We build robot cells and sell them from a catalogue to sheet metal shops. Shops that trim pressed parts want a six-axis robot arm with a fibre laser cutting head, ready to connect.

1. Volume: 200 a year. It is a mid-priced product: cost matters, but lost production costs our customers more.
2. Reach 1811 mm to the wrist centre, with a 20 kg payload. The last three axes must bear load moments of 44, 44 and 22 N m.
3. Axis speeds, from the base outward: 195, 175, 180, 360, 360 and 550 degrees a second.
4. It trims 400 x 300 mm rims at two tables, 170 degrees apart round the base, and repeats within 0.1 mm.
5. The nozzle stays 1 mm off a sheet that lies up to 15 mm too high or too low.
6. Our laser's fibre ends in a QBH plug. Nitrogen comes at 8 bar and cooling water at 3 bar.
7. The operator changes the head's protective glass without exposing the lenses.
8. Tool face to ISO 9409-1-63-4-M6. Some customers buy the arm bare and need a clear 40 mm way through the middle of the tool face for their own lines.
9. It bolts to our floor plate: four M16 on a 290 mm square, and two 12 mm pins 220 mm apart, 156 mm from the centre. At most 280 kg, set down by hoist.
10. Our cabinet supplies 200 V servo power, 24 V and 5 V through two size 10B connectors. Axis positions survive power cuts and, if that takes a battery, a five-minute change of it.
11. Cutting dust stays out of the gears. The wrist's bearings last 6000 hours.
12. Full drive against an end stop must not break a main part.

We machine, turn, grind, cut gears, fold sheet, weld, print and paint in house. Foundries, forges, moulders, extruders and heat treaters are regular suppliers, as are the usual catalogue houses.

---

**What gravity asks of shoulder and elbow**

I start with the arm level and fully stretched. The lower arm is 790 mm long. The forearm's line lies 250 mm above the elbow axis and the wrist centre 835 mm along it, so the wrist is √(250² + 835²) = 872 mm from the elbow. With the shoulder 150 mm ahead of the base axis, reach is 150 + 790 + 872 = 1812 mm.

A 20 kg load that uses up the 44 N m sits 224 mm beyond the wrist centre. At the elbow that is 20 × 9.81 × 1.096 = 215 N m; with my estimates for wrist, forearm and elbow it comes to about 400 N m. At the shoulder the load gives 20 × 9.81 × 1.886 = 370 N m, and the total is about 1100 N m.

A 2.5 kW motor of 8 N m through 171:1 at 85 % gives 1160 N m, so I leave out a balancing spring. The 60 N m that remain equal about 5 kg at the forearm's centre. Iron castings there, at 2.7 times the weight of aluminium, would use up more than that. Lower arm, elbow, forearm, wrist beam and wrist housing are therefore A356. Base and turret move little or not at all in the vertical, so they are iron: stiff and cheap.

The elbow's 1 kW motor could give 4 × 148 × 0.85 = 503 N m, but its reducer is rated at 410. That is the tightest axis. The reducer's case is 182 mm across, and catalogue units of that size carry about 265 N m, so this one is built to order. Unless its maker vouches for 410 N m in that case, a larger catalogue unit must replace it, in wider castings. The shoulder's spare 60 N m bear 60 / (9.81 × 0.79) = 7.7 kg more at the elbow, castings included; whether that is enough must then be checked.

The first three axes use cycloidal reducers with their own main bearings. Those of base and elbow are hollow and driven from the side by a gear pair, which leaves room for a cable pipe. The shoulder's motor lies on its axis, and the harness loops round it.

**Keeping the wrist open**

The 40 mm way through the tool face decides the wrist. A common layout puts all three wrist motors behind the elbow and drives through nested tubes, but those tubes fill the forearm's centre. I put two 0.4 kW motors in the forearm instead and accept that their leads twist with axis 4.

A fork round the wrist would still need the gears in one cheek. So I keep one cheek only: a beam under the wrist, with both ring gears stacked on the axis 5 line. Hypoid sets of 45:1 and 30:1 give most of the ratio in one mesh. A plain bevel pair manages perhaps 5:1, and the missing 14:1 would need another gearbox. A last bevel pair turns a flange with a 50 mm bore.

Spur gears of 20 and 32 teeth join the motors of axes 4 and 5 to their pinions; axis 6 has 26 and 26. Motor torque through the trains, at 65 %, is 0.65 × 1.9 × 72 = 89, 0.65 × 1.27 × 72 = 59 and 0.65 × 1.27 × 33 = 27 N m, against 44, 44 and 22, each alone. The amplifier limits the peaks to 110, 110 and 55 N m. Each hypoid pinion has a core of only 13 mm, so a needle bearing sits right behind its teeth and an angular contact pair takes the thrust.

**Castings, covers and stops**

At 200 a year, sand casting suits the links: cores make the hollows, and only seats are milled. The lower arm is a box 148 mm wide and 78 mm deep at its waist, with 10 mm walls. The shoulder's 2950 N m peak bends it to about 23 MPa (2.95 × 10⁶ × 74 / 9.5 × 10⁶, with the rounded corners taken off), so stiffness rather than strength sets the section. The castings ask for draft, 3 mm of stock on machined faces and holes for clamping. Caps are turned, sheet brackets are laser-cut, and the hollow shafts have hardened, ground seal tracks. The four covers are moulded in PC-ABS. For that process 200 a year is few, and the tools must pay back over several years.

The base's stop is a mild steel pin, 32 mm across at its root. The drive's peak puts 2450 / 0.148 = 17 kN on it. It bends at 32³/6 × 355 / 62 = 31 kN, and is drawn out and replaced; whether its cast seat bears that is to be worked out. Shoulder and elbow use one design of steel pin with a polyurethane sleeve. At the shoulder, 14.4 kN acts 20 mm above the seat and bends the pin's hollow 30 mm spigot to about 115 MPa.

**The head and its lines**

Following an uneven sheet with the whole arm means accelerating the heavy links for every ripple. A bought ball screw slide with 50 mm of stroke moves only the head, and a capacitive sensor at the nozzle steers it. The protective window sits in a drawer that comes out sideways, below the lenses. A second, fixed window closes the bore between drawer and focus lens.

The arm's harness rises through the base pipe, follows the lower arm and passes through the elbow pipe. The cables lie loose there, tied at mid-travel, and twist 133 degrees each way. The fibre and the head's conduit hang outside, because the head's adapter closes the tool face. This costs wrist travel. Both should last while axis 5 stays within 45 degrees each way and axes 4 and 6 work over 135. Trimming the rim with the head upright takes 60 degrees of axis 4, 48 of axis 6 and no more than 24 of axis 5.

**Building and servicing it**

The turret is built on its back with reducer and base, then turned over. Shoulder drive and lower arm follow. Elbow and forearm are built on benches, where the gears are shimmed, and then mounted. The harness is threaded from the base and its motor plugs are crimped on last. Covers come off with screws, and every oil bath has a filler and a drain. Pins or drilled marks restore the axis zeros.

**Check against the brief**

- Volume and cost: processes suit 200 a year, the moulded covers only over several years; not costed.
- Reach: met, 1812 mm. Payload: missed as long as the elbow reducer's 410 N m lacks its maker's word, since catalogue units of its size carry about 265. Without that word, a larger unit and its wider castings must be worked out, and the shoulder checked again. The load takes about 1100 of 1160 N m at the shoulder and 400 of 410 at the elbow, on estimated masses; to be tested by weighing the links.
- Wrist moments: met singly, missed together. Axis 6's 22 N m load axis 5 with 22 / 1.1 = 20 more, and 64 exceed its motor's 59. Axis 4's motor would give 89; room for it in the forearm is to be worked out. The axis 6 cross shaft's bearings have an estimated static safety of only 1.2 at peak. To be worked out with preload, and tested.
- Speeds: met by ratio. The motors of axes 1 to 5 need 4320 to 4990 rpm of their 5000; the shoulder has no reserve. Lifting the full load at that speed takes 7.6 N m, or 4 kW from its 2.5 kW motor, and at the elbow 3.2 N m, or 1.5 kW from a 1 kW motor; the maker's torque curves must allow both. Axis 5 also turns axis 6's gears: with both at full speed, in the worse sense, axis 6's motor needs 3025 + 1800 = 4825 rpm. With the 20 and 32 teeth of the other two axes it would need 4840 + 2880 = 7720 rpm.
- Rims at two tables: met within the dress limits; the base needs 170 + 2 × 12 = 194 of its 340 degrees. A full turn of axis 6 winds the fibre round the wrist, so the controller's tool limits hold axes 4 to 6 to the angles above. Fibre and conduit are the dress's weak spot; their makers' bending limits are to be checked.
- Repeatability of 0.1 mm: not shown. The base's spur gears alone leave 0.16 / 85.5 / 30 × 1812 = 0.11 mm of play at full reach; they need closer teeth, then a test.
- Height: the stroke meets it, 20 mm down and 30 up. Holding 1 mm is to be tested.
- Fibre, gas and water: met; QBH receiver, fittings for 10 bar.
- Protective glass: met. The lenses stay in place, and while the drawer is out its slot is open only to the fixed window, which costs a little laser power. Without that window, dust could reach the underside of the focus lens. The operator should still cover the slot, since the fixed window can be cleaned only with the head opened.
- Tool face: screws, dowel and 80 mm rim are to the standard, but the pilot bore is 50 mm instead of 40. Missed on the plain flange for tools that centre in that bore; it keeps 40 mm clear inside a tool's own hollow spigot, and the buyer must say if it may stand. Arms ordered for such tools get a ring, which we press into the flange and then bore to 40 H7; a loose one could slip back into the wrist, since the 50 mm bore runs straight through. Clear way: met, 50 mm, or 40 mm with the ring; a tool's hollow spigot in that ring leaves its lines less than 40.
- Floor plate: met, 18 mm holes on 290 mm, and two of 12 mm 220 apart, 156 from the centre. Mass: 254 of 280 kg, an estimate without the changes named in this list; to be summed again and tested by weighing. Lifting: missed. Two slings must pass on both sides of the folded arm; on the eyes alone it rolls over. Brackets on the turret must replace them, with at least three lifting points spread round the folded robot's centre of gravity and their slings clear of the arm; size and bolts are to be worked out. The model that follows has none of the changes named in this list: lifting brackets, the flange's ring, hard stops on axes 4 and 5, a larger motor and pinion bearings for axis 5, closer spur gears in the base, seals with a dust lip, and a larger elbow reducer. Its release waits for them all, except that the reducer maker's word can spare the larger unit.
- Supply: met, 12 A on 16 A contacts and 5.5 A on 10 A ones. Axis positions: four C cells keep them through power cuts, and capacitors bridge a change of cells for about six minutes when the old ones are worn, an estimate to be tested.
- Dust: lip seals or static seals close every gear space, but the type A drawn must give way to type AS, with a dust lip; to be tested. Bearing life: 8500 hours estimated for the pinions' thrust pairs at 44 N m and a quarter of top speed, but 8500 × (44 / 64)³ = 2760 at axis 5's 64, where its needle bearing's 17000 hours also fall to about 4900: missed there, so it needs larger bearings. The cross shaft's and crossed roller bearings' lives are to be worked out; all to be tested.
- End stops: on the first three axes the pins hold the drives' peaks; whether the base's cast seat outlasts its pin is to be worked out, and a crash at full speed tested. Axes 4 to 6 have no hard stops and rely on the controller's limits. That is a weak spot, since an overrun of axis 4 would tear its cables, and one of axis 5 drive the head into the forearm: both need hard stops, not yet in the model.

design.py (build123d, millimetres) builds the pieces and their assembly, and ends with product, the parts list, where each made piece names the folder of its shop programs. Its other words: bodies: what moves as one, the first standing still; joins: how the copies of a body hold; joints: a tree, each at 0 in the pose drawn; stops: copies that meet at the end of a range; couples: gears, screws, belts and cables; order: each copy with the way it comes from, and how far; show: about six seconds of the product at work; stands: false if it is held, hung or bolted down; mounted: what a wall, door or bench holds; yearly: how many are made in a year; spec: the ratings, loads, sizes and flows of such a product; drives: what moves each axis; tools: tool points with their payload; tolerances: datums, sizes and fits that matter, by piece. Part 1 of 6:

FILE: design.py
"""Six-axis hollow-wrist robot, 20 kg at 1811 mm reach, with a fibre laser cutting head on a height slide."""

import math
from functools import cache
from typing import NamedTuple

from build123d import *


# ---------------------------------------------------------------- kinds of size tables
class Holes(NamedTuple):
    """Like holes in the face that looks toward way and lies at level; at gives their other two coordinates."""
    kind: str  # tap, clear, countersunk, ream or drill
    size: float
    way: str
    level: float
    at: list
    depth: float
    through: bool = False
    sink: float = 0  # depth of the counterbore
    pitch: float = 0  # of a fine thread
    frame: Location = Location()


class Bore(NamedTuple):
    """A stepped bore: (diameter, depth from the mouth) for each step. Diameters in fits are seats with a lead-in."""
    way: str
    level: float
    at: tuple
    steps: list
    fits: tuple = ()
    cored: bool = False
    lead_in: bool = True


class Flat(NamedTuple):
    """A milled face at level: all that stands up to high above it, within a rounded rectangle, is cut away."""
    way: str
    level: float
    at: tuple
    size: tuple
    corner: float = 10
    high: float = 4


class Groove(NamedTuple):
    """An O-ring's groove in a face, round a land of the diameter inside."""
    way: str
    level: float
    at: tuple
    inside: float
    wide: float
    deep: float


class Turned(NamedTuple):
    """A round piece from z = start upward. A step is (diameter, its upper end), a cone (lower, upper diameter, end)."""
    start: float
    outside: list
    inside: list = []
    edge: float = 0.5


class Leg(NamedTuple):
    """A leg bent up from one side of a sheet; outline and holes are (along that side, height over the underside)."""
    side: str
    outline: list
    holes: list = []


class Sheet(NamedTuple):
    """A sheet piece: its flat (x0, x1, y0, y1), its holes (x, y, d) or windows (x, y, w, h), and its legs."""
    thick: float
    flat: tuple
    holes: list = []
    legs: list = []


class Gear(NamedTuple):
    module: float
    teeth: int
    face: tuple
    blank: Turned
    key: float = 0


class Hypoid(NamedTuple):
    """A high-ratio hypoid set with a left-hand cylindrical pinion."""
    teeth: int
    starts: int
    lead: float
    face: tuple  # inner and outer radius of the ring's teeth
    span: tuple  # where the pinion's teeth begin and end, short of the ring's axis
    facing: float  # the angle round the pinion at which the ring lies, from the side away from the motor
    wheel: int = 32  # teeth of the spur wheel on the pinion's shaft


class Motor(NamedTuple):
    """A servo motor: flange face on z = 0, shaft along +z."""
    side: float
    flange: float
    pilot: tuple  # diameter, height
    circle: float
    screw: float
    lengths: tuple  # stator, brake, encoder
    shaft: tuple  # diameter, from, to
    key: tuple  # width, length
    nut: float
    sockets: tuple  # power, then encoder: (mouth, way out, diameter)


class Reducer(NamedTuple):
    """A cycloidal reducer with its main bearings, along z."""
    case: Turned
    carrier: Turned
    races: tuple
    seal: tuple  # spigot diameter, height of its O-ring
    grease: tuple  # where the grease that has passed discs and bearings leaves the output face


def polar(r, degrees, centre=(0, 0)):
    return centre[0] + r * math.cos(math.radians(degrees)), centre[1] + r * math.sin(math.radians(degrees))


def circle(d, count, first=0, centre=(0, 0)):
    return [polar(d / 2, first + 360 * k / count, centre) for k in range(count)]


def grooved(d, middle, end):
    """The steps of a spigot for the bore d, with an O-ring's groove."""
    deep, wide = CAP_GROOVE
    return [(d - WIDE_SLIP, middle - wide / 2), (d - deep, middle + wide / 2), (d - WIDE_SLIP, end)]


def port_cuts(port, size=8, frame=Location()):
    """A plug's fine thread, whose core hole goes on as the passage; port is (way, level, place, length)."""
    way, level, at, length = port
    return [Holes("tap", size, way, level, [at], 12, pitch=1, frame=frame), Holes("drill", size - 1, way, level, [at], length, True, frame=frame)]


def dowel_holes(d, way, level, at, long):
    """The two reamed holes of a dowel: in the face that looks toward way, and in the face that lies on it."""
    hole = Holes("ream", d, way, level, [at], long / 2 + 1)
    return hole, hole._replace(way={"+": "-", "-": "+"}[way[0]] + way[1])


def zero_mark(way, level, at, frame=Location()):
    """A drilled witness mark. The two marks of a joint meet at its zero, which tells the encoder its turn."""
    return Holes("drill", 2, way, level, [at], 2, frame=frame)


def spot_face(h):
    """The milled seat round a hole in a cast wall."""
    return Flat(h.way, h.level, h.at[0], (h.size + 9,) * 2, (h.size + 9) / 2, 5)


def pad_faces(screws, level):
    """The end mill's way past the cast pad under each screw of a cover."""
    faces = []
    for way, outside, at in screws:
        middle = outside + (12 - COVER_WALL - PAD_GAP) * sum(WAYS[way])
        faces.append(Flat("-Y", level, *(((middle, at[1]), (24, 40)) if way[1] == "X" else ((at[0], middle), (40, 24))), 10, 18))
    return faces


def grid(us, vs):
    return [(u, v) for u in us for v in vs]


# ---------------------------------------------------------------- standards
PITCH = {3: 0.5, 4: 0.7, 5: 0.8, 6: 1, 8: 1.25, 10: 1.5, 12: 1.75, 14: 2, 16: 2}
CLEAR = {3: 3.4, 4: 4.5, 5: 5.5, 6: 6.6, 8: 9, 10: 11, 12: 13.5, 14: 15.5, 16: 18}
CAP_HEAD = {3: 5.5, 4: 7, 5: 8.5, 6: 10, 8: 13, 10: 16, 12: 18, 14: 21}  # ISO 4762
CAP_KEY = {3: 2.5, 4: 3, 5: 4, 6: 5, 8: 6, 10: 8, 12: 10, 14: 12}
COUNTERBORE = {3: 6.5, 4: 8, 5: 10, 6: 11, 8: 15, 10: 18, 12: 20, 14: 24}
COUNTERSINK = 2.24  # ISO 10642, in diameters
DRILL_POINT = 0.3  # in diameters
REAM_STOCK = (0.2, 0.5)  # to 13 mm, and over
NUTS = {4: (7, 3.2), 5: (8, 4.7), 8: (13, 4), 10: (16, 5)}  # across flats, height; M8 and M10 are thin
WASHERS = {5: (5.3, 15, 1.2), 8: (8.4, 16, 1.6), 10: (10.5, 20, 2)}  # ISO 7089; M5 is the large one of DIN 9021
KEYWAY = {3: (1.8, 1.4), 5: (3, 2.3)}  # DIN 6885: depth in the shaft, in the hub
CORD, CORD_GROOVE = 3, (5, 3.8)  # O-rings: cord; groove's depth on the diameter, width
CAP_CORD, CAP_GROOVE = 2, (3.2, 2.65)
THIN_CORD, THIN_GAP, THIN_GROOVE = 1.5, 1.2, (2.4, 2)
WAYS = {"+X": (1, 0, 0), "-X": (-1, 0, 0), "+Y": (0, 1, 0), "-Y": (0, -1, 0), "+Z": (0, 0, 1), "-Z": (0, 0, -1)}
STOCK = 3  # on cast faces that are machined
DRAFT = 1.5
BLEND = 3  # where a boss meets a cast wall
LEAD_IN = 0.5
SLIP, WIDE_SLIP = 0.04, 0.1  # off a spigot, and off the large ones that enter a casting
NIP = 0.5  # left open inside the inner rings of J4 and J6, so that the screws clamp them: 0.15 is left with the narrowest ring and the thinnest shim
SNUG, EASY = 0.01, 0.02  # on the bearing ring that is pressed, and on the one that slides into its seat
# Shims are picked from 0.3 to 0.7 in steps of 0.01. Those of a bevel or hypoid gear set it to its marked mounting distance.
# The output bearing's cap at J4 and J6 seats on its housing, and clamps the outer ring by a shim 0.03 thicker than the measured gap
SHIM = 0.5
BACKLASH, LAPPED = 0.08, 0.005  # off a tooth of a motor's spur stage, and of a lapped output stage
PRESS = 0.05  # on a pipe
COVER_WALL, COVER_DRAFT, SHUT_OFF = 3, 1, 5
COVER_GAP, PAD_GAP = 3, 0.4  # from a cover's wall to the raw casting, and to the milled pads under its screws

# ---------------------------------------------------------------- axes and pose
J2_X, J2_Z = -150, 525
ARM = 790
RISE = 250  # J3 to the J4 line
FORE = 835
FLANGE = 100
LEAN = 24  # the lower arm, back from upright
DIP = 18  # the forearm, below level
ROLL = 90  # the forearm, from where J5 lies level; J6 is turned back as far from its zero, so that the head stands upright
J2_AT = (J2_X, J2_Z)
J1_RATIO, J2_RATIO, J3_RATIO = 30, 171, 37
HYPOIDS = {"J4": Hypoid(45, 1, 5, (52, 68), (65, 42), 90), "J5": Hypoid(45, 1, 4.8, (38, 52), (48, 20), 180), "J6": Hypoid(30, 1, 7.8, (38, 48), (44, 20), 0, 26)}

# ---------------------------------------------------------------- motors
MAIN_MOTOR = Motor(130, 10, (110, 6), 145, 8, (128, 40, 38), (16, 16, 44), (5, 20), 10,
                   (((82, 14, -106), (0, 0, 1), 26), ((50, 0, -187), (1, 0, 0), 15)))
ELBOW_MOTOR = Motor(90, 8, (80, 6), 100, 6, (104, 36, 32), (14, 14, 36), (5, 16), 8,
                    (((53, 0, -92), (1, 0, 0), 18), ((41, 0, -156), (1, 0, 0), 15)))
ROLL_MOTOR = Motor(60, 6, (50, 3), 70, 5, (92, 26, 20), (9, 8, 20), (3, 8), 5,
                   (((0, 38, -105), (0, 1, 0), 18), ((0, 36, -128), (0, 1, 0), 15)))
WRIST_MOTOR = Motor(60, 6, (50, 3), 70, 5, (68, 26, 20), (9, 8, 20), (3, 8), 5,
                    (((11, 0, -120), (0, 0, -1), 18), ((-11, 0, -120), (0, 0, -1), 15)))

# ---------------------------------------------------------------- base and J1
FOOT, FOOT_HIGH, ANCHORS = 343, 24, 290
BASE_D, BASE_TOP_D, BASE_HIGH, BASE_WALL, BASE_ROOF = 332, 310, 250, 20, 214
PANEL_X, PANEL_Z, PANEL_SIZE, PANEL_WINDOW = 215, 118, (192, 180), (156, 144)
J1_SEAT, TABLE_Z, TABLE_TOP, J1_MOTOR_Z = 246, 322, 356, 385
J1_PIPE_D, J1_CARRIER_D, J1_SPIGOT_D, J1_CASE_D = 60, 176, 210, 262
J1_CARRIER_HOLES = Holes("clear", 14, "-Z", BASE_ROOF + STOCK, circle(140, 6), J1_SEAT - BASE_ROOF - STOCK, True)
J1_CASE_HOLES = Holes("clear", 10, "-Z", 256, circle(236, 14, 14), 66, True, 11)
J1_CARRIER_DOWEL, J1_CASE_DOWEL = dowel_holes(10, "+Z", J1_SEAT, (0, 70), 24), dowel_holes(8, "-Z", TABLE_Z, polar(118, 27), 20)
J1_STOP_TURN, J1_ZERO_AT = 85, polar(143, 30)  # a 6 mm pin drops through the table into the base at zero
J1_STOP_AT, J1_DOG_AT, J1_DOG = polar(148, J1_STOP_TURN), polar(146, J1_STOP_TURN + 180), (20, 40, 24)  # diameter, length, depth; they meet at 171 degrees
J1_OUTLET_R, J1_OUTLET_TURN, J1_OUTLET_Z = 70, 150, 231
J1_OUTLET = ("+X", 158, (0, J1_OUTLET_Z), 88)
J1_REDUCER = Reducer(Turned(256, [(J1_CASE_D, TABLE_Z), (J1_SPIGOT_D - WIDE_SLIP, 328)], [(J1_CARRIER_D + 1, 328)]),
                     Turned(J1_SEAT, [(J1_CARRIER_D - WIDE_SLIP, 326)], [(72, 295), (80.1, 326)]), (268, 312), (J1_SPIGOT_D, 325), polar(J1_OUTLET_R, J1_OUTLET_TURN))
J1_SUN = Turned(295.1, [(80, 330), (110, 342)], [(64, 339), (68, 342)])
J1_GEAR = Gear(1.5, 114, (342, 356), Turned(339.5, [(68 - SLIP, 342), (174, 356), (84, 359), (80 + SNUG, 369)], [(63, 369)]))
J1_GEAR_HOLES = Holes("clear", 5, "+Z", 356, circle(98, 6), 14, True, 6)
J1_PINION = Gear(1.5, 24, (26, 44), Turned(16, [(28, 26), (39, 44)], [(16, 44)]), 5)
J1_MOTOR_TURN = 284
J1_MOTOR_AT = polar(J1_GEAR.module * (J1_GEAR.teeth + J1_PINION.teeth) / 2, J1_MOTOR_TURN)
J1_PIPE = Turned(222, [(J1_PIPE_D + PRESS, J1_SEAT), (68, 252), (J1_PIPE_D, 392)], [(52, 392)], 1)
# The stop is a mild steel pin that bends at about 30 kN, nearly twice the drive's peak, and is changed after a crash
J1_STOP = Turned(205, [(32 + PRESS, BASE_HIGH), (32 + PRESS, 26, 304), (26, TABLE_Z - 3)])
J1_STOP_BOSS = (-27, 53, 116, 184, 192)  # x0, x1, y0, y1 and its underside
PANEL_SCREWS = grid((-87, 87), (PANEL_Z - 81, PANEL_Z, PANEL_Z + 81))
ANCHOR_HOLES = Holes("clear", 16, "+Z", FOOT_HIGH, grid((-ANCHORS / 2, ANCHORS / 2), (-ANCHORS / 2, ANCHORS / 2)), FOOT_HIGH + STOCK, True)
BASE_CLAMPS = Holes("clear", 8, "+Z", FOOT_HIGH, grid((-108, 108), (-158, 158)), FOOT_HIGH + STOCK, True)  # for the fixture
ROOF_CLAMPS = Holes("clear", 8, "-Z", BASE_ROOF, circle(224, 4, 45), BASE_HIGH - BASE_ROOF + STOCK, True)  # for the fixture
BASE_CUTS = [
    BASE_CLAMPS, ROOF_CLAMPS,
    Flat("-Z", 0, (0, 0), (FOOT + 10, FOOT + 10)),
    Flat("+Z", BASE_HIGH, (0, 0), (BASE_TOP_D + 4,) * 2, BASE_TOP_D / 2 + 2),
    Bore("+Z", BASE_HIGH, (0, 0), [(J1_CARRIER_D, BASE_HIGH - J1_SEAT), (J1_PIPE_D, BASE_HIGH - BASE_ROOF + 2)], (J1_CARRIER_D, J1_PIPE_D), True),
    Flat("-Z", J1_CARRIER_HOLES.level, (0, 0), (166, 166), 83),
    J1_CARRIER_HOLES,
    J1_CARRIER_DOWEL[0],
    Holes("drill", 12, "+Z", J1_SEAT, [J1_REDUCER.grease], J1_SEAT - J1_OUTLET_Z + 5),
    *port_cuts(J1_OUTLET, 10, Rot(0, 0, J1_OUTLET_TURN)),
    Flat("+Z", BASE_HIGH, (J1_STOP_AT[0], 160), (104, 72)),
    Bore("+Z", BASE_HIGH, J1_STOP_AT, [(32, BASE_HIGH - J1_STOP.start)], (32,)),
    Holes("ream", 6, "+Z", BASE_HIGH, [J1_ZERO_AT], 10),
    ANCHOR_HOLES,
    Holes("ream", 12, "+Z", FOOT_HIGH, grid([-156], (-110, 110)), FOOT_HIGH + 1, True),  # for the floor plate's locating pins
    Holes("tap", 5, "+X", PANEL_X, PANEL_SCREWS, 12),
]
# The panel's x runs along the robot's y.
POWER_AT, SIGNAL_AT, BATTERY_AT, BOARD_AT, BASE_TIE_AT = (-57, 22), (57, 22), (0, 35), (44, -48), (-8, -56)  # the battery keeps the hoods and their levers apart
SOCKET_CUT, SOCKET_SCREWS = (35, 65), grid((-16, 16), (-41.5, 41.5))  # bulkhead housing size 10B
SOCKET_BOLTS = [(x + u, y + v) for x, y in (POWER_AT, SIGNAL_AT) for u, v in SOCKET_SCREWS]
EARTH_AT = (-54, -33)
BATTERY_CUT, BATTERY_SCREWS = (58, 58), [(-20, 34), (20, -34)]
BOARD_SIZE, BOARD_THICK, BOARD_SCREWS, BOARD_LIFT = (56, 44), 1.6, grid((-23.5, 23.5), (-17.5, 17.5)), 8
BACKUP_PLUGS = (-12, 10), (0, -11)  # battery and encoders
UNION_AT = [(-62, -52), (-42, -52)]  # cooling water in and out
TIE_HOLES = [(-12, 0), (-27, 0)]
SHEET, PLATE = 3.04, 6.35
PANEL = Sheet(SHEET, (-PANEL_SIZE[0] / 2, PANEL_SIZE[0] / 2, -PANEL_SIZE[1] / 2, PANEL_SIZE[1] / 2), [
    *[(y, z - PANEL_Z, CLEAR[5]) for y, z in PANEL_SCREWS],
    *[(*at, *SOCKET_CUT) for at in (POWER_AT, SIGNAL_AT)], (*BATTERY_AT, *BATTERY_CUT),
    *[(*at, 12.2) for at in UNION_AT], *[(*at, CLEAR[4]) for at in SOCKET_BOLTS], (*EARTH_AT, CLEAR[5]),
    *[(BASE_TIE_AT[0] + u, BASE_TIE_AT[1], CLEAR[5]) for u in (-8, 8)]])
PANEL_CUTS = [
    Holes("tap", 3, "+Z", SHEET, [(BATTERY_AT[0] + u, BATTERY_AT[1] + v) for u, v in BATTERY_SCREWS], SHEET, True),
    Holes("clear", 3, "+Z", SHEET, [(BOARD_AT[0] + u, BOARD_AT[1] + v) for u, v in BOARD_SCREWS], SHEET, True),
]
BASE_TIE = Sheet(SHEET, (-16, 16, -12, 9), [(u, 0, CLEAR[5]) for u in (-8, 8)],
                 [Leg("-Y", [(16, 6.08), (16, 100), (9, 110), (9, 150, 3), (-9, 150, 3), (-9, 110), (-16, 100), (-16, 6.08)])])
TIE_BRACKET = Sheet(SHEET, (-35, 0, -10, 10), [(*at, CLEAR[5]) for at in TIE_HOLES],
                    [Leg("+X", [(10, 6.08), (10, 62, 3), (-10, 62, 3), (-10, 6.08)], [(0, 26, 8, 4), (0, 54, 8, 4)])])

# ---------------------------------------------------------------- turret and J2
TABLE_D, TABLE_PAD_Y, TABLE_LUG_X = 300, -162, 172
WEB_Y, BOSS_Y, J2_FACE, J2_SEAT = 40, 56, 112, 146
BOSS_D, J2_SPIGOT_D, J2_CARRIER_D = 244, 190, 160
SHOULDER_WALL = [(-264, 492), (-205, 380, 30), (-120, 328, 10), (34, 328), (34, 362, 10), (-34, 548)]
STOP_LUG = [(-203, 394, 4), (-203, 332, 4), (-150, 332, 4), (-150, 394, 4)]
REAR_LUG = [(10, 348, 4), (48, 348, 4), (48, 432, 4), (-9, 450, 4)]  # the buffer lands on it 2 degrees past the range
EYE_AT, EYE_Z, NIPPLE_AT, NIPPLE_Z = (-197, 78), 642, (-150, 70), 651
J1_FILLER_AT = (14, 343)
REAR_EYE_AT, VALVE_SCREWS = (154, -8), [(146, 24), (162, 24)]
LOOP_SCREWS = [(-10, 122), (-10, 139)]
WEB_WINDOW, WEB_TIE_AT = (66, 470), (-20, 455)
J2_CASE_HOLES = Holes("clear", 10, "+Z", 126, circle(220, 12, 15), 14, True)
J2_ARM_BOLTS = circle(130, 12, 15)
J2_CASE_DOWEL, J2_CARRIER_DOWEL = dowel_holes(8, "+Z", J2_FACE, (110, 0), 20), dowel_holes(10, "-Z", J2_SEAT, (65, 0), 24)
J2_REDUCER = Reducer(Turned(80, [(J2_SPIGOT_D - WIDE_SLIP, J2_FACE), (252, 126), (J2_SPIGOT_D, 141)], [(J2_CARRIER_D + 1, 141)]),
                     Turned(70, [(J2_CARRIER_D - WIDE_SLIP, J2_SEAT)], [(36, 100), (0, J2_SEAT)]), (92, 130), (J2_SPIGOT_D, 106), (38, 0))
J2_INPUT = Turned(16, [(28, 28), (34, 44)], [(16, 44)])
SHOULDER_OUTLINE = [(-241, 495, 60), (-241, 588, 24), (-200, 616, 24), (-64, 616, 14), (-26, 644, 14), (76, 644, 18), (119, 610, 24), (119, 330, 16), (-170, 330, 16)]
SHOULDER_RIM, SHOULDER_FACE, SHOULDER_SILL, SHOULDER_EDGE = 55, -210, 358, 14
SHOULDER_CROWN = (-172, 64, 380, 570)  # the flat of its face: x0, x1, z0, z1
SHOULDER_SLOPES = (1, 1, 0.65, 1.2)  # of the bevels round it
SHOULDER_SCREWS = [("+Z", 616, (-135, 47)), ("+Z", 644, (25, 47)), ("-X", -241, (47, 520)), ("+X", 119, (47, 550))]
TURRET_PAD_HOLES = Holes("tap", 10, "-Y", TABLE_PAD_Y, [(-60, 338), (60, 338)], 14)
TABLE_CLAMPS = Holes("clear", 6, "+Z", TABLE_TOP, [polar(141, a) for a in (64, 180, 225, 340)], TABLE_TOP - TABLE_Z, True)  # for the fixture
WEB_CLAMPS = Holes("clear", 8, "-Y", WEB_Y, [(-10, 610), (90, 590), (-125, 385), (90, 400)], 58, True)  # for the fixture
J1_VENT = ("+Z", 372, (-78, 0), 16)  # lets the air out at the first filling
TURRET_CUTS = [
    TABLE_CLAMPS, WEB_CLAMPS,
    Flat("-Z", TABLE_Z, (0, 0), (268, 268), 134),
    Bore("-Z", TABLE_Z, (0, 0), [(J1_SPIGOT_D, 7), (184, 36), (100 + EASY, 47), (92, 50), (75, 58), (64, 64)], (J1_SPIGOT_D, 100 + EASY, 75), True),
    Flat("+Z", J1_MOTOR_Z, J1_MOTOR_AT, (142, 142)),
    Bore("+Z", J1_MOTOR_Z, J1_MOTOR_AT, [(MAIN_MOTOR.pilot[0], 7), (80, 31), (43, 53.5)], (MAIN_MOTOR.pilot[0],), True),
    Holes("tap", 8, "+Z", J1_MOTOR_Z, circle(MAIN_MOTOR.circle, 4, 45, J1_MOTOR_AT), 13),
    Holes("tap", 10, "-Z", TABLE_Z, J1_CASE_HOLES.at, 19),
    J1_CASE_DOWEL[0],
    Holes("ream", J1_DOG[0], "-Z", TABLE_Z, [J1_DOG_AT], J1_DOG[2]),
    Holes("ream", 6, "-Z", TABLE_Z, [J1_ZERO_AT], TABLE_TOP - TABLE_Z + 1, True),
    Flat("+Z", EYE_Z, EYE_AT, (36, 56), 8, 8),
    Holes("tap", 10, "+Z", EYE_Z, [EYE_AT], 20),
    Flat("+Z", NIPPLE_Z, NIPPLE_AT, (36, 44), 8),
    Holes("tap", 6, "+Z", NIPPLE_Z, [NIPPLE_AT], 9),
    Holes("drill", 5, "+Z", NIPPLE_Z, [NIPPLE_AT], 42, True),
    Holes("tap", 10, "+Z", TABLE_TOP, [REAR_EYE_AT], 20),
    Holes("tap", 5, "+Z", TABLE_TOP, VALVE_SCREWS + LOOP_SCREWS, 12),
    Flat("+Y", J2_FACE, J2_AT, (256, 256), 128),
    Bore("+Y", J2_FACE, J2_AT, [(J2_SPIGOT_D, 33), (170, 50), (60, 68)], (J2_SPIGOT_D,), True),
    Holes("tap", 10, "+Y", J2_FACE, circle(220, 12, 15, J2_AT), 25),
    J2_CASE_DOWEL[0]._replace(way="+Y", at=[(J2_X + u, J2_Z - v) for u, v in J2_CASE_DOWEL[0].at]),
    zero_mark("+X", J2_X + BOSS_D / 2, (J2_FACE - 5, J2_Z)),
    *pad_faces(SHOULDER_SCREWS, BOSS_Y),
    Flat("-Y", WEB_Y - 1, J2_AT, (146, 146)),
    Bore("-Y", WEB_Y - 1, J2_AT, [(MAIN_MOTOR.pilot[0], 7)], (MAIN_MOTOR.pilot[0],), True),
    Holes("tap", 8, "-Y", WEB_Y - 1, circle(MAIN_MOTOR.circle, 4, 45, J2_AT), 13),
    Holes("tap", 5, "-Y", WEB_Y, [(WEB_TIE_AT[0] + u, WEB_TIE_AT[1]) for u, _ in TIE_HOLES], 11),
    TURRET_PAD_HOLES,
    *port_cuts(J1_VENT),
    Holes("tap", 10, "-Y", TABLE_PAD_Y, [J1_FILLER_AT], 10, pitch=1),
    Holes("drill", 6, "-Y", TABLE_PAD_Y, [J1_FILLER_AT], 48, True),
    *[Holes("tap", 5, way, level - COVER_WALL * sum(WAYS[way]), [at], 12) for way, level, at in SHOULDER_SCREWS],
]
LOOP_BRACKET = Sheet(PLATE, (-13, 13, -8, 138), [(0, y - LOOP_SCREWS[0][1], CLEAR[5]) for _, y in LOOP_SCREWS])
VALVE_X, VALVE_HOLES = 62, [(-12, 0), (12, 0)]
VALVE_BRACKET = Sheet(PLATE, (-8, 86, -14, 14), [(x - VALVE_SCREWS[0][0], 0, CLEAR[5]) for x, _ in VALVE_SCREWS] + [(VALVE_X + u, 0, CLEAR[4]) for u, _ in VALVE_HOLES])

# ---------------------------------------------------------------- lower arm: x from J2 to J3, z along both
ARM_MID, ARM_WALL = 190, 10
# Rows of a lofted link: x, half width, underside, top, lower and upper corner radius.
ARM_ROWS = [(15, 127, 136, 220, 18, 18), (95, 112, 137, 224, 18, 18), (140, 98, 140, 227, 18, 18), (205, 81, 146, 230, 18, 18), (280, 74, 152, 232, 18, 18),
            (450, 74, 156, 234, 18, 18), (620, 74, 150, 230, 18, 18), (700, 79, 138, 221, 18, 18), (780, 84, 130, 213, 18, 18)]
ARM_HOLLOW = (136, 696)
ARM_HOLES, ARM_HOLE_D = (268, 442, 616), 42
J3_SEAT, J3_CARRIER_D, J3_PIPE_D = 120, 124, 40
ARM_CLIPS, ARM_CLIP_Z, ARM_CLIP_D = (215, 355, 530), 237, 22
LOWER_HUB, UPPER_HUB = (266, 130, 232, 226, 176), (180, 117, ARM_CLIP_Z + STOCK, 144, 160)  # diameter, inner and outer face, pocket, its floor
BUFFER_AT, SPARE_STOP_AT, BUFFER_Z = (203, 24), (203, -34), 132
STOP_PIN = Turned(-18, [(30 - SLIP, 0), (50, 4), (34, 30)], [(13.5, 17), (20, 30)])  # its spigot takes the blow, 15 kN at the drive's peak
STOP_SLEEVE = Turned(4, [(50, 30)], [(33, 30)], 1.5)  # stretched 3 % over the pin
# J3 has the same pin and buffer, on the elbow. They meet the ends of a curved lug on the arm 2 degrees past the range.
J3_STOP_R, J3_LUG_ARC, J3_LUG_WIDE, J3_LUG_Z = 125, 56, 27, (155, 88)  # the lug's root and its tip
J3_ARM_BOLTS = circle(98, 8, 22.5)
J3_CARRIER_DOWEL = dowel_holes(8, "-Z", J3_SEAT, (49, 0), 20)
CLIP_REACH = 7.5  # from a P-clip's bundle to its screw, beyond the radius
HUB_RECESS_D, HUB_RECESS_Z = 244, 143  # clears the reducer's bolts
ARM_CLAMPS = Holes("clear", 8, "-Z", 134, circle(192, 4, 45) + [(ARM - 86, y) for y in (-52, 52)], 88, True)  # for the fixture
J2_OUTLET = ("+Z", LOWER_HUB[4], J2_REDUCER.grease, LOWER_HUB[4] - J2_SEAT)
J3_OUTLET_R, J3_OUTLET_Z = 35, 145
J3_OUTLET = ("+X", ARM + 89, (0, J3_OUTLET_Z), 54)
ARM_EARTH_AT = (402, 26)
# The cable cover shuts in the harness from the last clip to the J3 pipe. It lies on two ribs and on the hub's rim
HOOD_START, HOOD_HALF, HOOD_TOP, HOOD_EDGE, HOOD_BRIM, HOOD_DISC_D = 508, 34, 315, 22, 11, 172
HOOD_OUTLINE = [(HOOD_START - 30, -HOOD_HALF), (ARM + HOOD_HALF, -HOOD_HALF, 32), (ARM + HOOD_HALF, HOOD_HALF, 32), (HOOD_START - 30, HOOD_HALF)]
HOOD_SIDE = [(HOOD_START - 40, ARM_MID), (ARM + 50, ARM_MID), (ARM + 50, HOOD_TOP), (690, HOOD_TOP, 200), (HOOD_START - 40, 266)]
HOOD_RIBS, HOOD_RIB_END = (-HOOD_HALF - HOOD_BRIM / 2, HOOD_HALF + HOOD_BRIM / 2), ARM - 68
HOOD_HOLES = Holes("clear", 4, "+Z", ARM_CLIP_Z + COVER_WALL, grid((560, 670), HOOD_RIBS) + [polar(79, a, (ARM, 0)) for a in (-50, 50)], COVER_WALL, True)
ARM_CUTS = [
    ARM_CLAMPS,
    Bore("-Z", HUB_RECESS_Z, (0, 0), [(J2_CARRIER_D, J2_SEAT - HUB_RECESS_Z)], (J2_CARRIER_D,)),
    Flat("-Z", UPPER_HUB[1], (ARM, 0), (186, 186), 93),
    Bore("-Z", UPPER_HUB[1], (ARM, 0), [(J3_CARRIER_D, J3_SEAT - UPPER_HUB[1]), (J3_PIPE_D, 50)], (J3_CARRIER_D, J3_PIPE_D), True),
    Flat("-Z", BUFFER_Z, (203, -5), (60, 120)),
    Bore("-Z", BUFFER_Z, BUFFER_AT, [(30, 1 - STOP_PIN.start)], (30,)),
    Holes("tap", 12, "-Z", BUFFER_Z + 1 - STOP_PIN.start, [BUFFER_AT], 25, True),
    Holes("tap", 10, "-Z", BUFFER_Z, [SPARE_STOP_AT], 26, True),
    J2_CARRIER_DOWEL[0], J3_CARRIER_DOWEL[0]._replace(frame=Pos(ARM, 0, 0)),
    zero_mark("+Y", LOWER_HUB[0] / 2 - 1, (0, LOWER_HUB[1] + 5)), zero_mark("+Y", UPPER_HUB[0] / 2 - 1.5, (ARM, UPPER_HUB[1] + 5)),
    Flat("+Z", LOWER_HUB[4], (0, 0), (166, 166), 83),
    Holes("clear", 12, "+Z", LOWER_HUB[4], J2_ARM_BOLTS, LOWER_HUB[4] - J2_SEAT, True),
    Flat("+Z", UPPER_HUB[4], (ARM, 0), (124, 124), 62),
    Holes("clear", 8, "+Z", UPPER_HUB[4], [(ARM + u, v) for u, v in J3_ARM_BOLTS], UPPER_HUB[4] - J3_SEAT, True),
    *[Flat("+Z", ARM_CLIP_Z, (x, 6), (40, 64)) for x in ARM_CLIPS],
    Holes("tap", 5, "+Z", ARM_CLIP_Z, [(x, ARM_CLIP_D / 2 + CLIP_REACH) for x in ARM_CLIPS], 18, True),
    Flat("+Z", ARM_CLIP_Z, ARM_EARTH_AT, (30, 30)),
    Holes("tap", 5, "+Z", ARM_CLIP_Z, [ARM_EARTH_AT], 14, True),
    Flat("+Z", ARM_CLIP_Z, (ARM, 0), (186, 186), 93),
    *[Flat("+Z", ARM_CLIP_Z, ((HOOD_START + HOOD_RIB_END) / 2, y), (HOOD_RIB_END - HOOD_START + 16, 24)) for y in HOOD_RIBS],
    Holes("tap", 4, "+Z", ARM_CLIP_Z, HOOD_HOLES.at, 9),
    Holes("drill", 8, "-Z", J3_SEAT, [(ARM + J3_OUTLET_R, 0)], J3_OUTLET_Z - J3_SEAT + 3),
    *port_cuts(J2_OUTLET), *port_cuts(J3_OUTLET),
]

# ---------------------------------------------------------------- the three small drives: z from the housing's face inward
SPUR_PINION = Gear(1, 20, (8, 20), Turned(8, [(22, 20)], [(9.01, 20)], 0.3), 3)  # it slides on by hand, and a nut clamps it on the shaft's shoulder
SPUR_WHEEL = Gear(1, 32, (3, 13), Turned(3, [(34, 13)], [(10.01, 13)], 0.3), 3)
# J5 also turns J6's gears, so J6's spur pair is 1:1 and keeps its motor under 5000 rpm
J6_SPUR_PINION = Gear(1, 26, (8, 20), Turned(8, [(28, 20)], [(9.01, 20)], 0.3), 3)
J6_SPUR_WHEEL = Gear(1, HYPOIDS["J6"].wheel, (3, 13), Turned(3, [(28, 13)], [(10.01, 13)], 0.3), 3)
SPUR_GAP = SPUR_PINION.module * (SPUR_PINION.teeth + SPUR_WHEEL.teeth) / 2
SPUR_POCKET, WHEEL_POCKET_D, PLATE_SPIGOT_D, REAR_BEARING = 16, 38, 34, 17
# Each hypoid pinion runs in a needle bearing right behind its teeth. A pair of 7201 B further back takes the thrust: a lock nut preloads it, and a ring nut clamps it on a shim.
# J5's peak of 110 N m is the worst case: 3.2 kN of thrust and 1.9 kN across bend the 13 core to 250 MPa, or 370 with the notch; the static safety is 4.7 at the needles and 1.8 at the pair.
# At the allowed 44 N m and a quarter of top speed, the pair's L10 is 8500 h and the needles' 17000 h.
PINION_BEARING, SHAFT_BEARING = (12, 32, 10), (12, 37, 12)  # the 6301 floats, and only steadies the far end of a wrist shaft
PAIR = 2 * PINION_BEARING[2]
NEEDLE_BEARING, NEEDLE_AT = (20, 26, 16), 13  # HK 2016, so far ahead of the pair; the teeth pass through it
SHAFT_JOURNAL = SHAFT_BEARING[0] + SNUG
SHAFT_SEAT, PINION_SEAT = SHAFT_BEARING[1] + EASY, PINION_BEARING[1]
ROLL_DEPTH, WRIST_DEPTH = 48, 197  # to the front of the pair
RING_NUT_D, RING_NUT_PITCH, RING_NUT_NOSE, RING_NUT_HIGH = 36, 1.5, 2, 8.5
LOCK_NUT = (12, 22, 4)  # KM 1
RING_NUT = Turned(0, [(31.5, RING_NUT_NOSE), (RING_NUT_D, RING_NUT_HIGH)], [(26, RING_NUT_HIGH)])
SPACER_LONG = 136  # a tube brings each wrist pinion's ring nut up to the mouth of its bore
PINION_SPACER = Turned(0, [(31.75, SPACER_LONG)], [(25.4, SPACER_LONG)], 0.3)
RING_NUT_SLOT = Flat("+Z", RING_NUT_HIGH - 2, (0, 0), (44, 5), 2.5, 2)  # for a tube spanner
HYPOID_OFFSET, HYPOID_D = 31, 16  # the pinion's offset and pitch diameter
HYPOID_TIP, HYPOID_ROOT, HYPOID_FLANKS = 1.2, 1.5, (30, 12)  # addendum, dedendum, and the pressure angles toward heel and toe
SHANK_D, SHANK_AT, SHANK_LONG = 10, PAIR + 8, 16
WRIST_SHAFT = WRIST_DEPTH - SHANK_AT
SHAFT_BAR, PIN_BACK = 15.875, 9  # 5/8 inch bright bar; the pin carries only the torque, 3.6 N m at most
WHEEL_SEAT = [(10, 1.9), (9.6, 3), (10, 13)]
DRIVE_SHAFT = Turned(0.4, [*WHEEL_SEAT, (SHAFT_JOURNAL, REAR_BEARING + SHAFT_BEARING[2]), (SHAFT_BAR, WRIST_SHAFT)], [(0, WRIST_SHAFT - SHANK_LONG - 2), (SHANK_D, WRIST_SHAFT)], 0.3)
SHAFT_KEYSEAT = Flat("+X", 5 - KEYWAY[3][0], (0, 8), (3, 8), 1.5, 2)
SHAFT_CUTS = [SHAFT_KEYSEAT, Holes("drill", 3, "+X", SHAFT_BAR / 2, [(0, WRIST_SHAFT - PIN_BACK)], SHAFT_BAR, True)]
MOTOR_PLATE = [(-30, -30, 4), (34, -30, 8), (48, -13, 10), (48, 13, 10), (34, 30, 8), (-30, 30, 4)]
PLATE_SPIGOT = Turned(PLATE - 1, [(PLATE_SPIGOT_D - SLIP, PLATE + 2.5)])  # in line with the motor's pilot: it fixes the spur gears' centres
SMALL_SCREWS = circle(WRIST_MOTOR.circle, 4, 45)
PLATE_HOLES = Holes("clear", 4, "-Z", 0, grid([35], (-21.5, 21.5)), PLATE, True)
MOTOR_PLATE_CUTS = [Bore("-Z", 0, (0, 0), [(WRIST_MOTOR.pilot[0] + 2 * THIN_GROOVE[1], THIN_GAP), (WRIST_MOTOR.pilot[0], 3.5), (30, PLATE + 3)], (WRIST_MOTOR.pilot[0],)),
                    Holes("clear", 5, "-Z", 0, SMALL_SCREWS, PLATE, True), PLATE_HOLES]


def pinion_seat(way, level, shaft, deep, spacer=0):
    """One line of bores: the rear bearing's seat, the ring nut's thread, the room for a spacer tube, the seats of the pair and the needle bearing, and the way for the pinion."""
    thread = deep - PAIR - spacer - RING_NUT_HIGH - 1
    rear = [(WHEEL_POCKET_D, SPUR_POCKET), (SHAFT_SEAT, thread)] if spacer else [(WHEEL_POCKET_D, thread)]
    _, cup, wide = NEEDLE_BEARING
    front = [(PINION_SEAT, deep + SHIM), (cup, deep + NEEDLE_AT + wide + 2), (cup - 0.5, deep + 46)]
    return [Bore(way, level, shaft, [*rear, (RING_NUT_D - RING_NUT_PITCH, deep - PAIR + (-4 if spacer else 2)), *front], (SHAFT_SEAT, PINION_SEAT, cup), lead_in=False),
            Holes("tap", RING_NUT_D, way, level - thread * sum(WAYS[way]), [shaft], RING_NUT_HIGH + 1.5, True, pitch=RING_NUT_PITCH)]


def motor_seat(way, level, motor, shaft):
    """The pocket that takes the motor plate's spigot, the room for the pinion's nut, and the threads for motor and plate."""
    toward = math.copysign(1, shaft[1] - motor[1])
    return [Bore(way, level, motor, [(PLATE_SPIGOT_D, 4), (32, SPUR_POCKET)], (PLATE_SPIGOT_D,)),
            Holes("drill", 12, way, level - SPUR_POCKET * sum(WAYS[way]), [motor], 6),
            *[Holes("tap", d, way, level, [(motor[0] + v, motor[1] + toward * u) for u, v in at], deep) for d, at, deep in ((5, SMALL_SCREWS, 15), (4, PLATE_HOLES.at, 11))]]


# ---------------------------------------------------------------- elbow: origin on J3, x back along the forearm, z up
J3_MOTOR_Y, LEDGE_Y, BACK_Y, J3_FACE = 15, 29, 52, 78
J3_SPIGOT_D, J3_CUP_D = 150, 186
J3_REDUCER = Reducer(Turned(68, [(J3_SPIGOT_D - WIDE_SLIP, J3_FACE), (182, 96), (J3_SPIGOT_D, 115)], [(J3_CARRIER_D + 1, 115)]),
                     Turned(62, [(J3_CARRIER_D - WIDE_SLIP, J3_SEAT)], [(54.1, 85), (43, J3_SEAT)]), (78, 105), (J3_SPIGOT_D, 73), (J3_OUTLET_R, 0))
J3_CASE_HOLES = Holes("clear", 6, "+Z", 96, circle(168, 12, 120)[:11], 18, True)  # none over the pinion
J3_CASE_DOWEL = dowel_holes(6, "+Z", J3_FACE, polar(84, 45), 16)
J3_SUN = Turned(49, [(78, 58), (54, 84.9)], [(48, 52), (43, 84.9)])
J3_GEAR = Gear(1.5, 80, (37, 49), Turned(27, [(50 + SNUG, 34), (54, 37), (123, 49), (48 - SLIP, 51.5)], [(43, 51.5)]))
J3_GEAR_HOLES = Holes("clear", 4, "-Z", 37, circle(67, 6), 12, True, 4.5)
J3_PINION = Gear(1.5, 20, (21, 36), Turned(14, [(24, 21), (33, 36)], [(14, 36)]), 5)
J3_MOTOR_AT = (0, -J3_GEAR.module * (J3_GEAR.teeth + J3_PINION.teeth) / 2)
GEARBOX_BACK, GEARBOX_BREAK, GEARBOX_FRONT, GEARBOX_HALF = 76, 157, 198, 90  # forward of J3
GEARBOX_TOP, GEARBOX_NOSE = 115, 96  # above the J4 line
J4_AT = (0, RISE)
J4_BEARING, J4_BEARING_AT = (100, 150, 20), 164
J4_PINION_AT = (-130, -HYPOID_OFFSET)
J4_MOTOR_AT = (J4_PINION_AT[0], J4_PINION_AT[1] - SPUR_GAP)
BLOCK, BLOCK_Z, BLOCK_TOP, NOSE_D, NOSE_TOP = (-175, -85, -92, 0), 102, 144, 44, 180
BLOCK_SCREWS = grid((J4_PINION_AT[0] - 37, J4_PINION_AT[0] + 37), (-47, -10))
BOX_SCREWS = [(-82, 110), (-82, 133), (-60, 110)]
ELBOW_OUTLINE = [(-60, -136, 26), (60, -136, 30), (87, -104, 30), (87, 70, 26), (48, 104, 24), (-26, 72, 30), (-60, 22, 40)]
ELBOW_RIM, ELBOW_FACE, ELBOW_EDGE, ELBOW_PIP_AT = 28, -180, 14, (11, -18)
ELBOW_NOTCH = (-8, 34, -62)  # x0, x1 and its end in y
ELBOW_SCREWS = [("+X", 87, (21, -60)), ("+X", 87, (21, 40)), ("-Z", -136, (0, 21)), ("-X", -60, (21, -80))]
BACK_PLATE = [(-186, 205), (-186, 128, 20), (-96, -10, 40), (-62, -138, 24), (61, -138, 30), (89, -105, 30), (89, 72, 26), (46, 141, 8), (-80, 150), (-80, 205)]
SPINE, SPINE_Y = [(-182, 215), (-182, 129, 20), (-88, -12, 6), (78, 30, 6), (38, 137, 12), (-84, 147, 6), (-84, 215)], 76  # joins cup and gearbox
NECK_RIB = [(-172, 164), (-172, 140, 6), (-158, 124, 6), (-60, 124), (-60, 138, 6), (-78, 150, 3), (-78, 164)]  # joins shelf and gearbox
SHELF_Z, SHELF_Y, SHELF_SCREWS = 140, -20, [(-58, 132), (-26, 132)]
SHELF = [(-80, 124, 3), (44, 124, 3), (44, SHELF_Z, 3), (-80, SHELF_Z, 3)]
SHELF_TIE_AT, J3_TIE_SCREWS = (28, -16), [(41, -6), (41, 56)]
J3_TIE = Sheet(SHEET, (31, 52, -18, 74), [(*at, CLEAR[5]) for at in J3_TIE_SCREWS],
               [Leg("+X", [(74, 6.08), (74, 148, 6), (-18, 148, 6), (-18, 6.08)], [(28, 82, 52, 108)])])  # the harness is tied to the two bars beside its window
GLASS_AT, FILLER_AT, DRAIN_AT = (-146, 291), (-120, 237), (-136, 111)
J4_VENT = Holes("tap", 5, "+X", -GEARBOX_BACK, [(0, RISE + 97)], 17, True)  # in the milled rear face
STRAP = [(-104, 212, 3), (-96, 212, 3), (-96, 168, 6), (-84, 150, 6), (-84, 110, 4), (-70, 110, 4), (-70, 130, 6), (-77, 138, 6), (-77, 232, 3), (-104, 232, 3)]
STRAP_SCREWS, STRAP_SLOTS = [(-97, 222), (-84, 222)], [(*at, 4, 8) for at in ((-77, 121), (-87, 176), (-87, 196))]
# The head's hoses part from the arm's at three bulkhead unions over the elbow. The water goes on through a needle valve, and comes back through a stop cock.
COUPLER_Z, COUPLERS_AT, COUPLER_SCREWS = 156, [(56, -4), (86, -4), (72, 22)], [(14, 128), (30, 128)]
COUPLER_BRACKET = Sheet(SHEET, (6, 98, SHEET - SPINE_Y, 16), [(x, -y, 12.2) for x, y in COUPLERS_AT],
                        [Leg("-Y", [(98, 6.08), (98, 16, 4), (40, 36, 6), (6, 36, 4), (6, 6.08)], [(x, COUPLER_Z - z, CLEAR[5]) for x, z in COUPLER_SCREWS])])
ELBOW_CLIP_AT, ELBOW_CLIP_D = (-170, 222), 16
J4_SEAT_D = J4_BEARING[1] + 0.07  # too large for the boring head: milled to F7, and the cap clamps the ring
FRONT_CAP_RING, REAR_CAP_RING, NOSE_RING, REAR_CAP_D = 191, 79.5, 150, 140  # the O-rings' places
FRONT_CAP = Turned(J4_BEARING_AT + J4_BEARING[2] + SHIM, [*grooved(J4_BEARING[1], FRONT_CAP_RING, GEARBOX_FRONT), (178, 204)], [(136, 187), (130, 201), (113, 204)])
FRONT_CAP_HOLES = Holes("clear", 5, "+Z", 204, circle(164, 8, 22.5), 6, True)
FRONT_CAP_CUTS = [FRONT_CAP_HOLES, zero_mark("+Z", 204, (0, -72))]
REAR_CAP = Turned(68, [(176, GEARBOX_BACK), *grooved(REAR_CAP_D, REAR_CAP_RING, 83)], [(66, 71), (80, 83)])
REAR_CAP_HOLES = Holes("clear", 5, "-Z", 68, circle(160, 8, 22.5), 8, True)
SPINDLE_END = 210
SPINDLE = Turned(64, [(60, 149), (64 - SLIP, J4_BEARING_AT + NIP), (J4_BEARING[0], 184), (110 - WIDE_SLIP, SPINDLE_END)], [(52, SPINDLE_END)])
ROOT_BOLTS = [p for k, p in enumerate(circle(80, 12)) if k % 3]
J4_RING_SCREWS = circle(80, 4)
ROOT_DOWEL = dowel_holes(6, "-Z", SPINDLE_END, polar(48, 45), 12)
SPINDLE_CUTS = [Holes("clear", 8, "+Z", SPINDLE_END, ROOT_BOLTS, SPINDLE_END - J4_BEARING_AT, True),
                Holes("clear", 6, "+Z", SPINDLE_END, J4_RING_SCREWS, SPINDLE_END - J4_BEARING_AT, True, 7), ROOT_DOWEL[1]]
J4_PITCH, J4_RING_TOP = -J4_PINION_AT[0] + HYPOID_D / 2, J4_BEARING_AT - SHIM / 2  # a low lip centres the shim
J4_RING = Turned(J4_PITCH + HYPOID_ROOT, [(137, 160), (114, J4_BEARING_AT - SHIM), (100, 99.8, J4_RING_TOP)], [(96, 150), (64, J4_RING_TOP)])
J4_RING_HOLES = Holes("clear", 8, "-Z", 150, ROOT_BOLTS, 14, True)
ELBOW_CLAMPS = Holes("clear", 8, "+Y", SPINE_Y, [(-130, 105), (-104, 52), (-60, 105), (-10, 114)], SPINE_Y - LEDGE_Y, True)  # for the fixture
J3_STOP_TURN, J3_STOP_Y = 137, SPINE_Y - 2  # opposite the arm at mid-travel
J3_STOP_AT = polar(J3_STOP_R, J3_STOP_TURN)
J3_INLET = ("+X", 92, (60, 22), 32)  # for grease

ELBOW_CUTS = [
    ELBOW_CLAMPS,
    Flat("+Y", J3_FACE, (0, 0), (206, 206), 103),
    Bore("+Y", J3_FACE, (0, 0), [(J3_SPIGOT_D, 11), (132, 44), (65 + EASY, 51), (59, 53), (44, 58)], (J3_SPIGOT_D, 65 + EASY), True),
    Holes("tap", 6, "+Y", J3_FACE, [(u, -v) for u, v in J3_CASE_HOLES.at], 15),
    J3_CASE_DOWEL[0]._replace(way="+Y", at=[(u, -v) for u, v in J3_CASE_DOWEL[0].at]),
    zero_mark("+X", J3_CUP_D / 2, (J3_FACE - 5, 0)),
    Flat("+Y", J3_STOP_Y, J3_STOP_AT, (52, 52), 26),
    Bore("+Y", J3_STOP_Y, J3_STOP_AT, [(30, 1 - STOP_PIN.start)], (30,)),
    Holes("tap", 12, "+Y", J3_STOP_Y - 1 + STOP_PIN.start, [J3_STOP_AT], J3_STOP_Y - 1 + STOP_PIN.start - LEDGE_Y, True),
    Holes("tap", 5, "+Y", GEARBOX_HALF, [ELBOW_CLIP_AT], 11),
    Holes("tap", 5, "+Y", SPINE_Y, COUPLER_SCREWS, 11),
    Holes("tap", 5, "-Y", -GEARBOX_HALF, [*STRAP_SCREWS, (-120, 286)], 7),
    J4_VENT,
    *pad_faces(ELBOW_SCREWS, LEDGE_Y),
    Flat("-Y", J3_MOTOR_Y, (14, -16), (146, 240)),
    Bore("-Y", J3_MOTOR_Y, (0, 0), [(55, 7.5)], (55,), True),
    Bore("-Y", J3_MOTOR_Y, J3_MOTOR_AT, [(ELBOW_MOTOR.pilot[0], 7), (37, 46)], (ELBOW_MOTOR.pilot[0],), True),
    Holes("tap", 6, "-Y", J3_MOTOR_Y, circle(ELBOW_MOTOR.circle, 4, 45, J3_MOTOR_AT), 13.5),
    Holes("tap", 5, "-Y", J3_MOTOR_Y, J3_TIE_SCREWS, 11),
    Holes("tap", 20, "-Y", -GEARBOX_HALF, [GLASS_AT], 12, True, pitch=1.5),
    Holes("tap", 10, "-Y", -GEARBOX_HALF, [FILLER_AT], 12, True, pitch=1),
    *port_cuts(J3_INLET),
    Flat("-X", -GEARBOX_FRONT, J4_AT, (200, 212)),
    Bore("-X", -GEARBOX_FRONT, J4_AT, [(J4_SEAT_D, GEARBOX_FRONT - J4_BEARING_AT), (140, 44)], (J4_SEAT_D,), True),
    Holes("tap", 5, "-X", -GEARBOX_FRONT, [(u, RISE + v) for u, v in FRONT_CAP_HOLES.at], 13),
    Flat("+X", -GEARBOX_BACK, (0, RISE + 12), (200, 218)),
    Bore("+X", -GEARBOX_BACK, J4_AT, [(REAR_CAP_D, 22)], (REAR_CAP_D,), True),
    Holes("tap", 5, "+X", -GEARBOX_BACK, [(u, RISE + v) for u, v in REAR_CAP_HOLES.at], 10),
    Flat("-Z", BLOCK_TOP, (-139, -48), (114, 106), 10),
    Bore("-Z", BLOCK_TOP, J4_PINION_AT, [(NOSE_D, 42)], (NOSE_D,)),
    Holes("tap", 6, "-Z", BLOCK_TOP, BLOCK_SCREWS, 13),
    Holes("tap", 8, "-Y", SHELF_Y, SHELF_SCREWS, 19),
    Holes("tap", 5, "+Z", SHELF_Z, [(SHELF_TIE_AT[0], SHELF_TIE_AT[1] - u) for u, _ in TIE_HOLES], 11),
    *[Holes("tap", 5, way, level - COVER_WALL * sum(WAYS[way]), [at], 11) for way, level, at in ELBOW_SCREWS],
]
BLOCK_HOLES = Holes("clear", 6, "-Z", BLOCK_Z, BLOCK_SCREWS, BLOCK_TOP - BLOCK_Z, True, 7)
ROLL_SEAT = pinion_seat("-Z", BLOCK_Z, J4_PINION_AT, ROLL_DEPTH)
BLOCK_CUTS = [
    *motor_seat("-Z", BLOCK_Z, J4_MOTOR_AT, J4_PINION_AT),
    BLOCK_HOLES,
    Holes("tap", 4, "-X", BLOCK[0], BOX_SCREWS, 10),
    Holes("tap", 8, "-Y", BLOCK[2], [DRAIN_AT], 10, pitch=1),
    Holes("drill", 5, "-Y", BLOCK[2], [DRAIN_AT], 28, True),
]
# The motor guard's flat is its face; its x runs down the elbow and its y forward.
GUARD_T, GUARD_Y, GUARD_TOP, GUARD_SIZE = 1.52, -184, 93, (142, 108)
GUARD = Sheet(GUARD_T, (0, GUARD_SIZE[0], -GUARD_SIZE[1], 0), [], [
    Leg("-X", [(0, 3.04), (0, 88, 2), (-GUARD_SIZE[1], 88, 2), (-GUARD_SIZE[1], 3.04)]),
    Leg("-Y", [(GUARD_SIZE[0] + 1, 3.04), (GUARD_SIZE[0] + 1, 88, 2), (-1, 88, 2), (-1, 3.04)]),
    Leg("+X", [(0, 3.04), (0, 150, 6), (-GUARD_SIZE[1], 150, 6), (-GUARD_SIZE[1], 3.04)]),
    Leg("+Y", [(GUARD_SIZE[0] + 1, 3.04), (GUARD_SIZE[0] + 1, 100, 2), (72, 100, 4), (40, 140, 4), (-48, 140, 4), (-48, 90, 4), (-1, 60, 10), (-1, 3.04)],
        [(GUARD_TOP - z, y - GUARD_Y, CLEAR[4]) for y, z in BOX_SCREWS])])
FIBRE_D, FIBRE_GUIDE_D, FIBRE_CLIP_AT = 8, 22, (-22, 162)
FIBRE_GUIDE = Turned(-14, [(FIBRE_GUIDE_D + 4, -7.5), (FIBRE_GUIDE_D, 7.5), (FIBRE_GUIDE_D + 1.6, 10), (FIBRE_GUIDE_D + 1.6, FIBRE_GUIDE_D - 2, 22)],
                     [(16, 22)], 0.3)  # its slit closes to pass the clip, which then lies between collar and barb
GUIDE_SLIT = Flat("-X", -5, (0, 4), (FIBRE_D + 1, 52), (FIBRE_D + 1) / 2, 10)  # the fibre is laid in here, and the clip closes it
FIBRE_SUPPORT = [(-69, 121, 6), (-13, 116, 10), (-10, 166, 10), (-46, 186, 14), (-73, 188, 5), (-73, 146, 6)]
SUPPORT_POST = (15, 60, 8.4)  # diameter, length, bore
SPARE_HOLE = (-51, 161, 22)  # for a second conduit

# ---------------------------------------------------------------- forearm and wrist: origin at the wrist centre, x toward the elbow, z along J5
ROOT_X = FORE - SPINDLE_END + 3
KEEL = -123
FOREARM_ROWS = [(196, 72, KEEL, 66, 30, 64), (277, 72, KEEL, 66, 30, 64), (450, 72, -110, 66, 30, 64), (480, 72, -103, 66, 32, 64),
                (520, 72, -87, 66, 40, 64), (570, 68, -68, 66, 56, 64), (600, 67, -66, 66, 62, 63), (ROOT_X + STOCK, 67, -66, 66, 62, 63)]
FOREARM_ROOM = [(170, 42, -25, 54, 20, 38), (262, 42, -25, 54, 20, 38), (310, 62, -25, 57, 10, 54), (520, 62, -25, 57, 10, 54), (ROOT_X - 28, 57, -29, 57, 20, 52)]
MOUTH = [(150, -40), (202, -40), (204, 0), (246, 70), (150, 70)]
LAP_Z, SEAM_Z, SKIRT_Z, SKIRT_IN, SKIRT_OUT = -32, -44, -58, 62.5, 68
BEAM_END, SKIRT_END, BELLY_END = 277, 497, 516
BELLY_RIM = SEAM_Z - 0.8
FLOOR_WINDOW = (452, 545, 36)
TIE_BAR = (FLOOR_WINDOW[0] - 8, 530, -8, 8, LAP_Z, LAP_Z + 8)  # a tongue over that window, for the wrist motors' leads
LEAD_TIES = grid([292], (28, -28))  # those leads turn back between two ties, each through a pair of holes in the floor
BELLY_SCREWS = [(x, -51) for x in (287, 353, 419, 485)]
SIDE_HOLES = [(-63, (275, 27)), (-70, (275, -15)), (-70, (361, -15))]
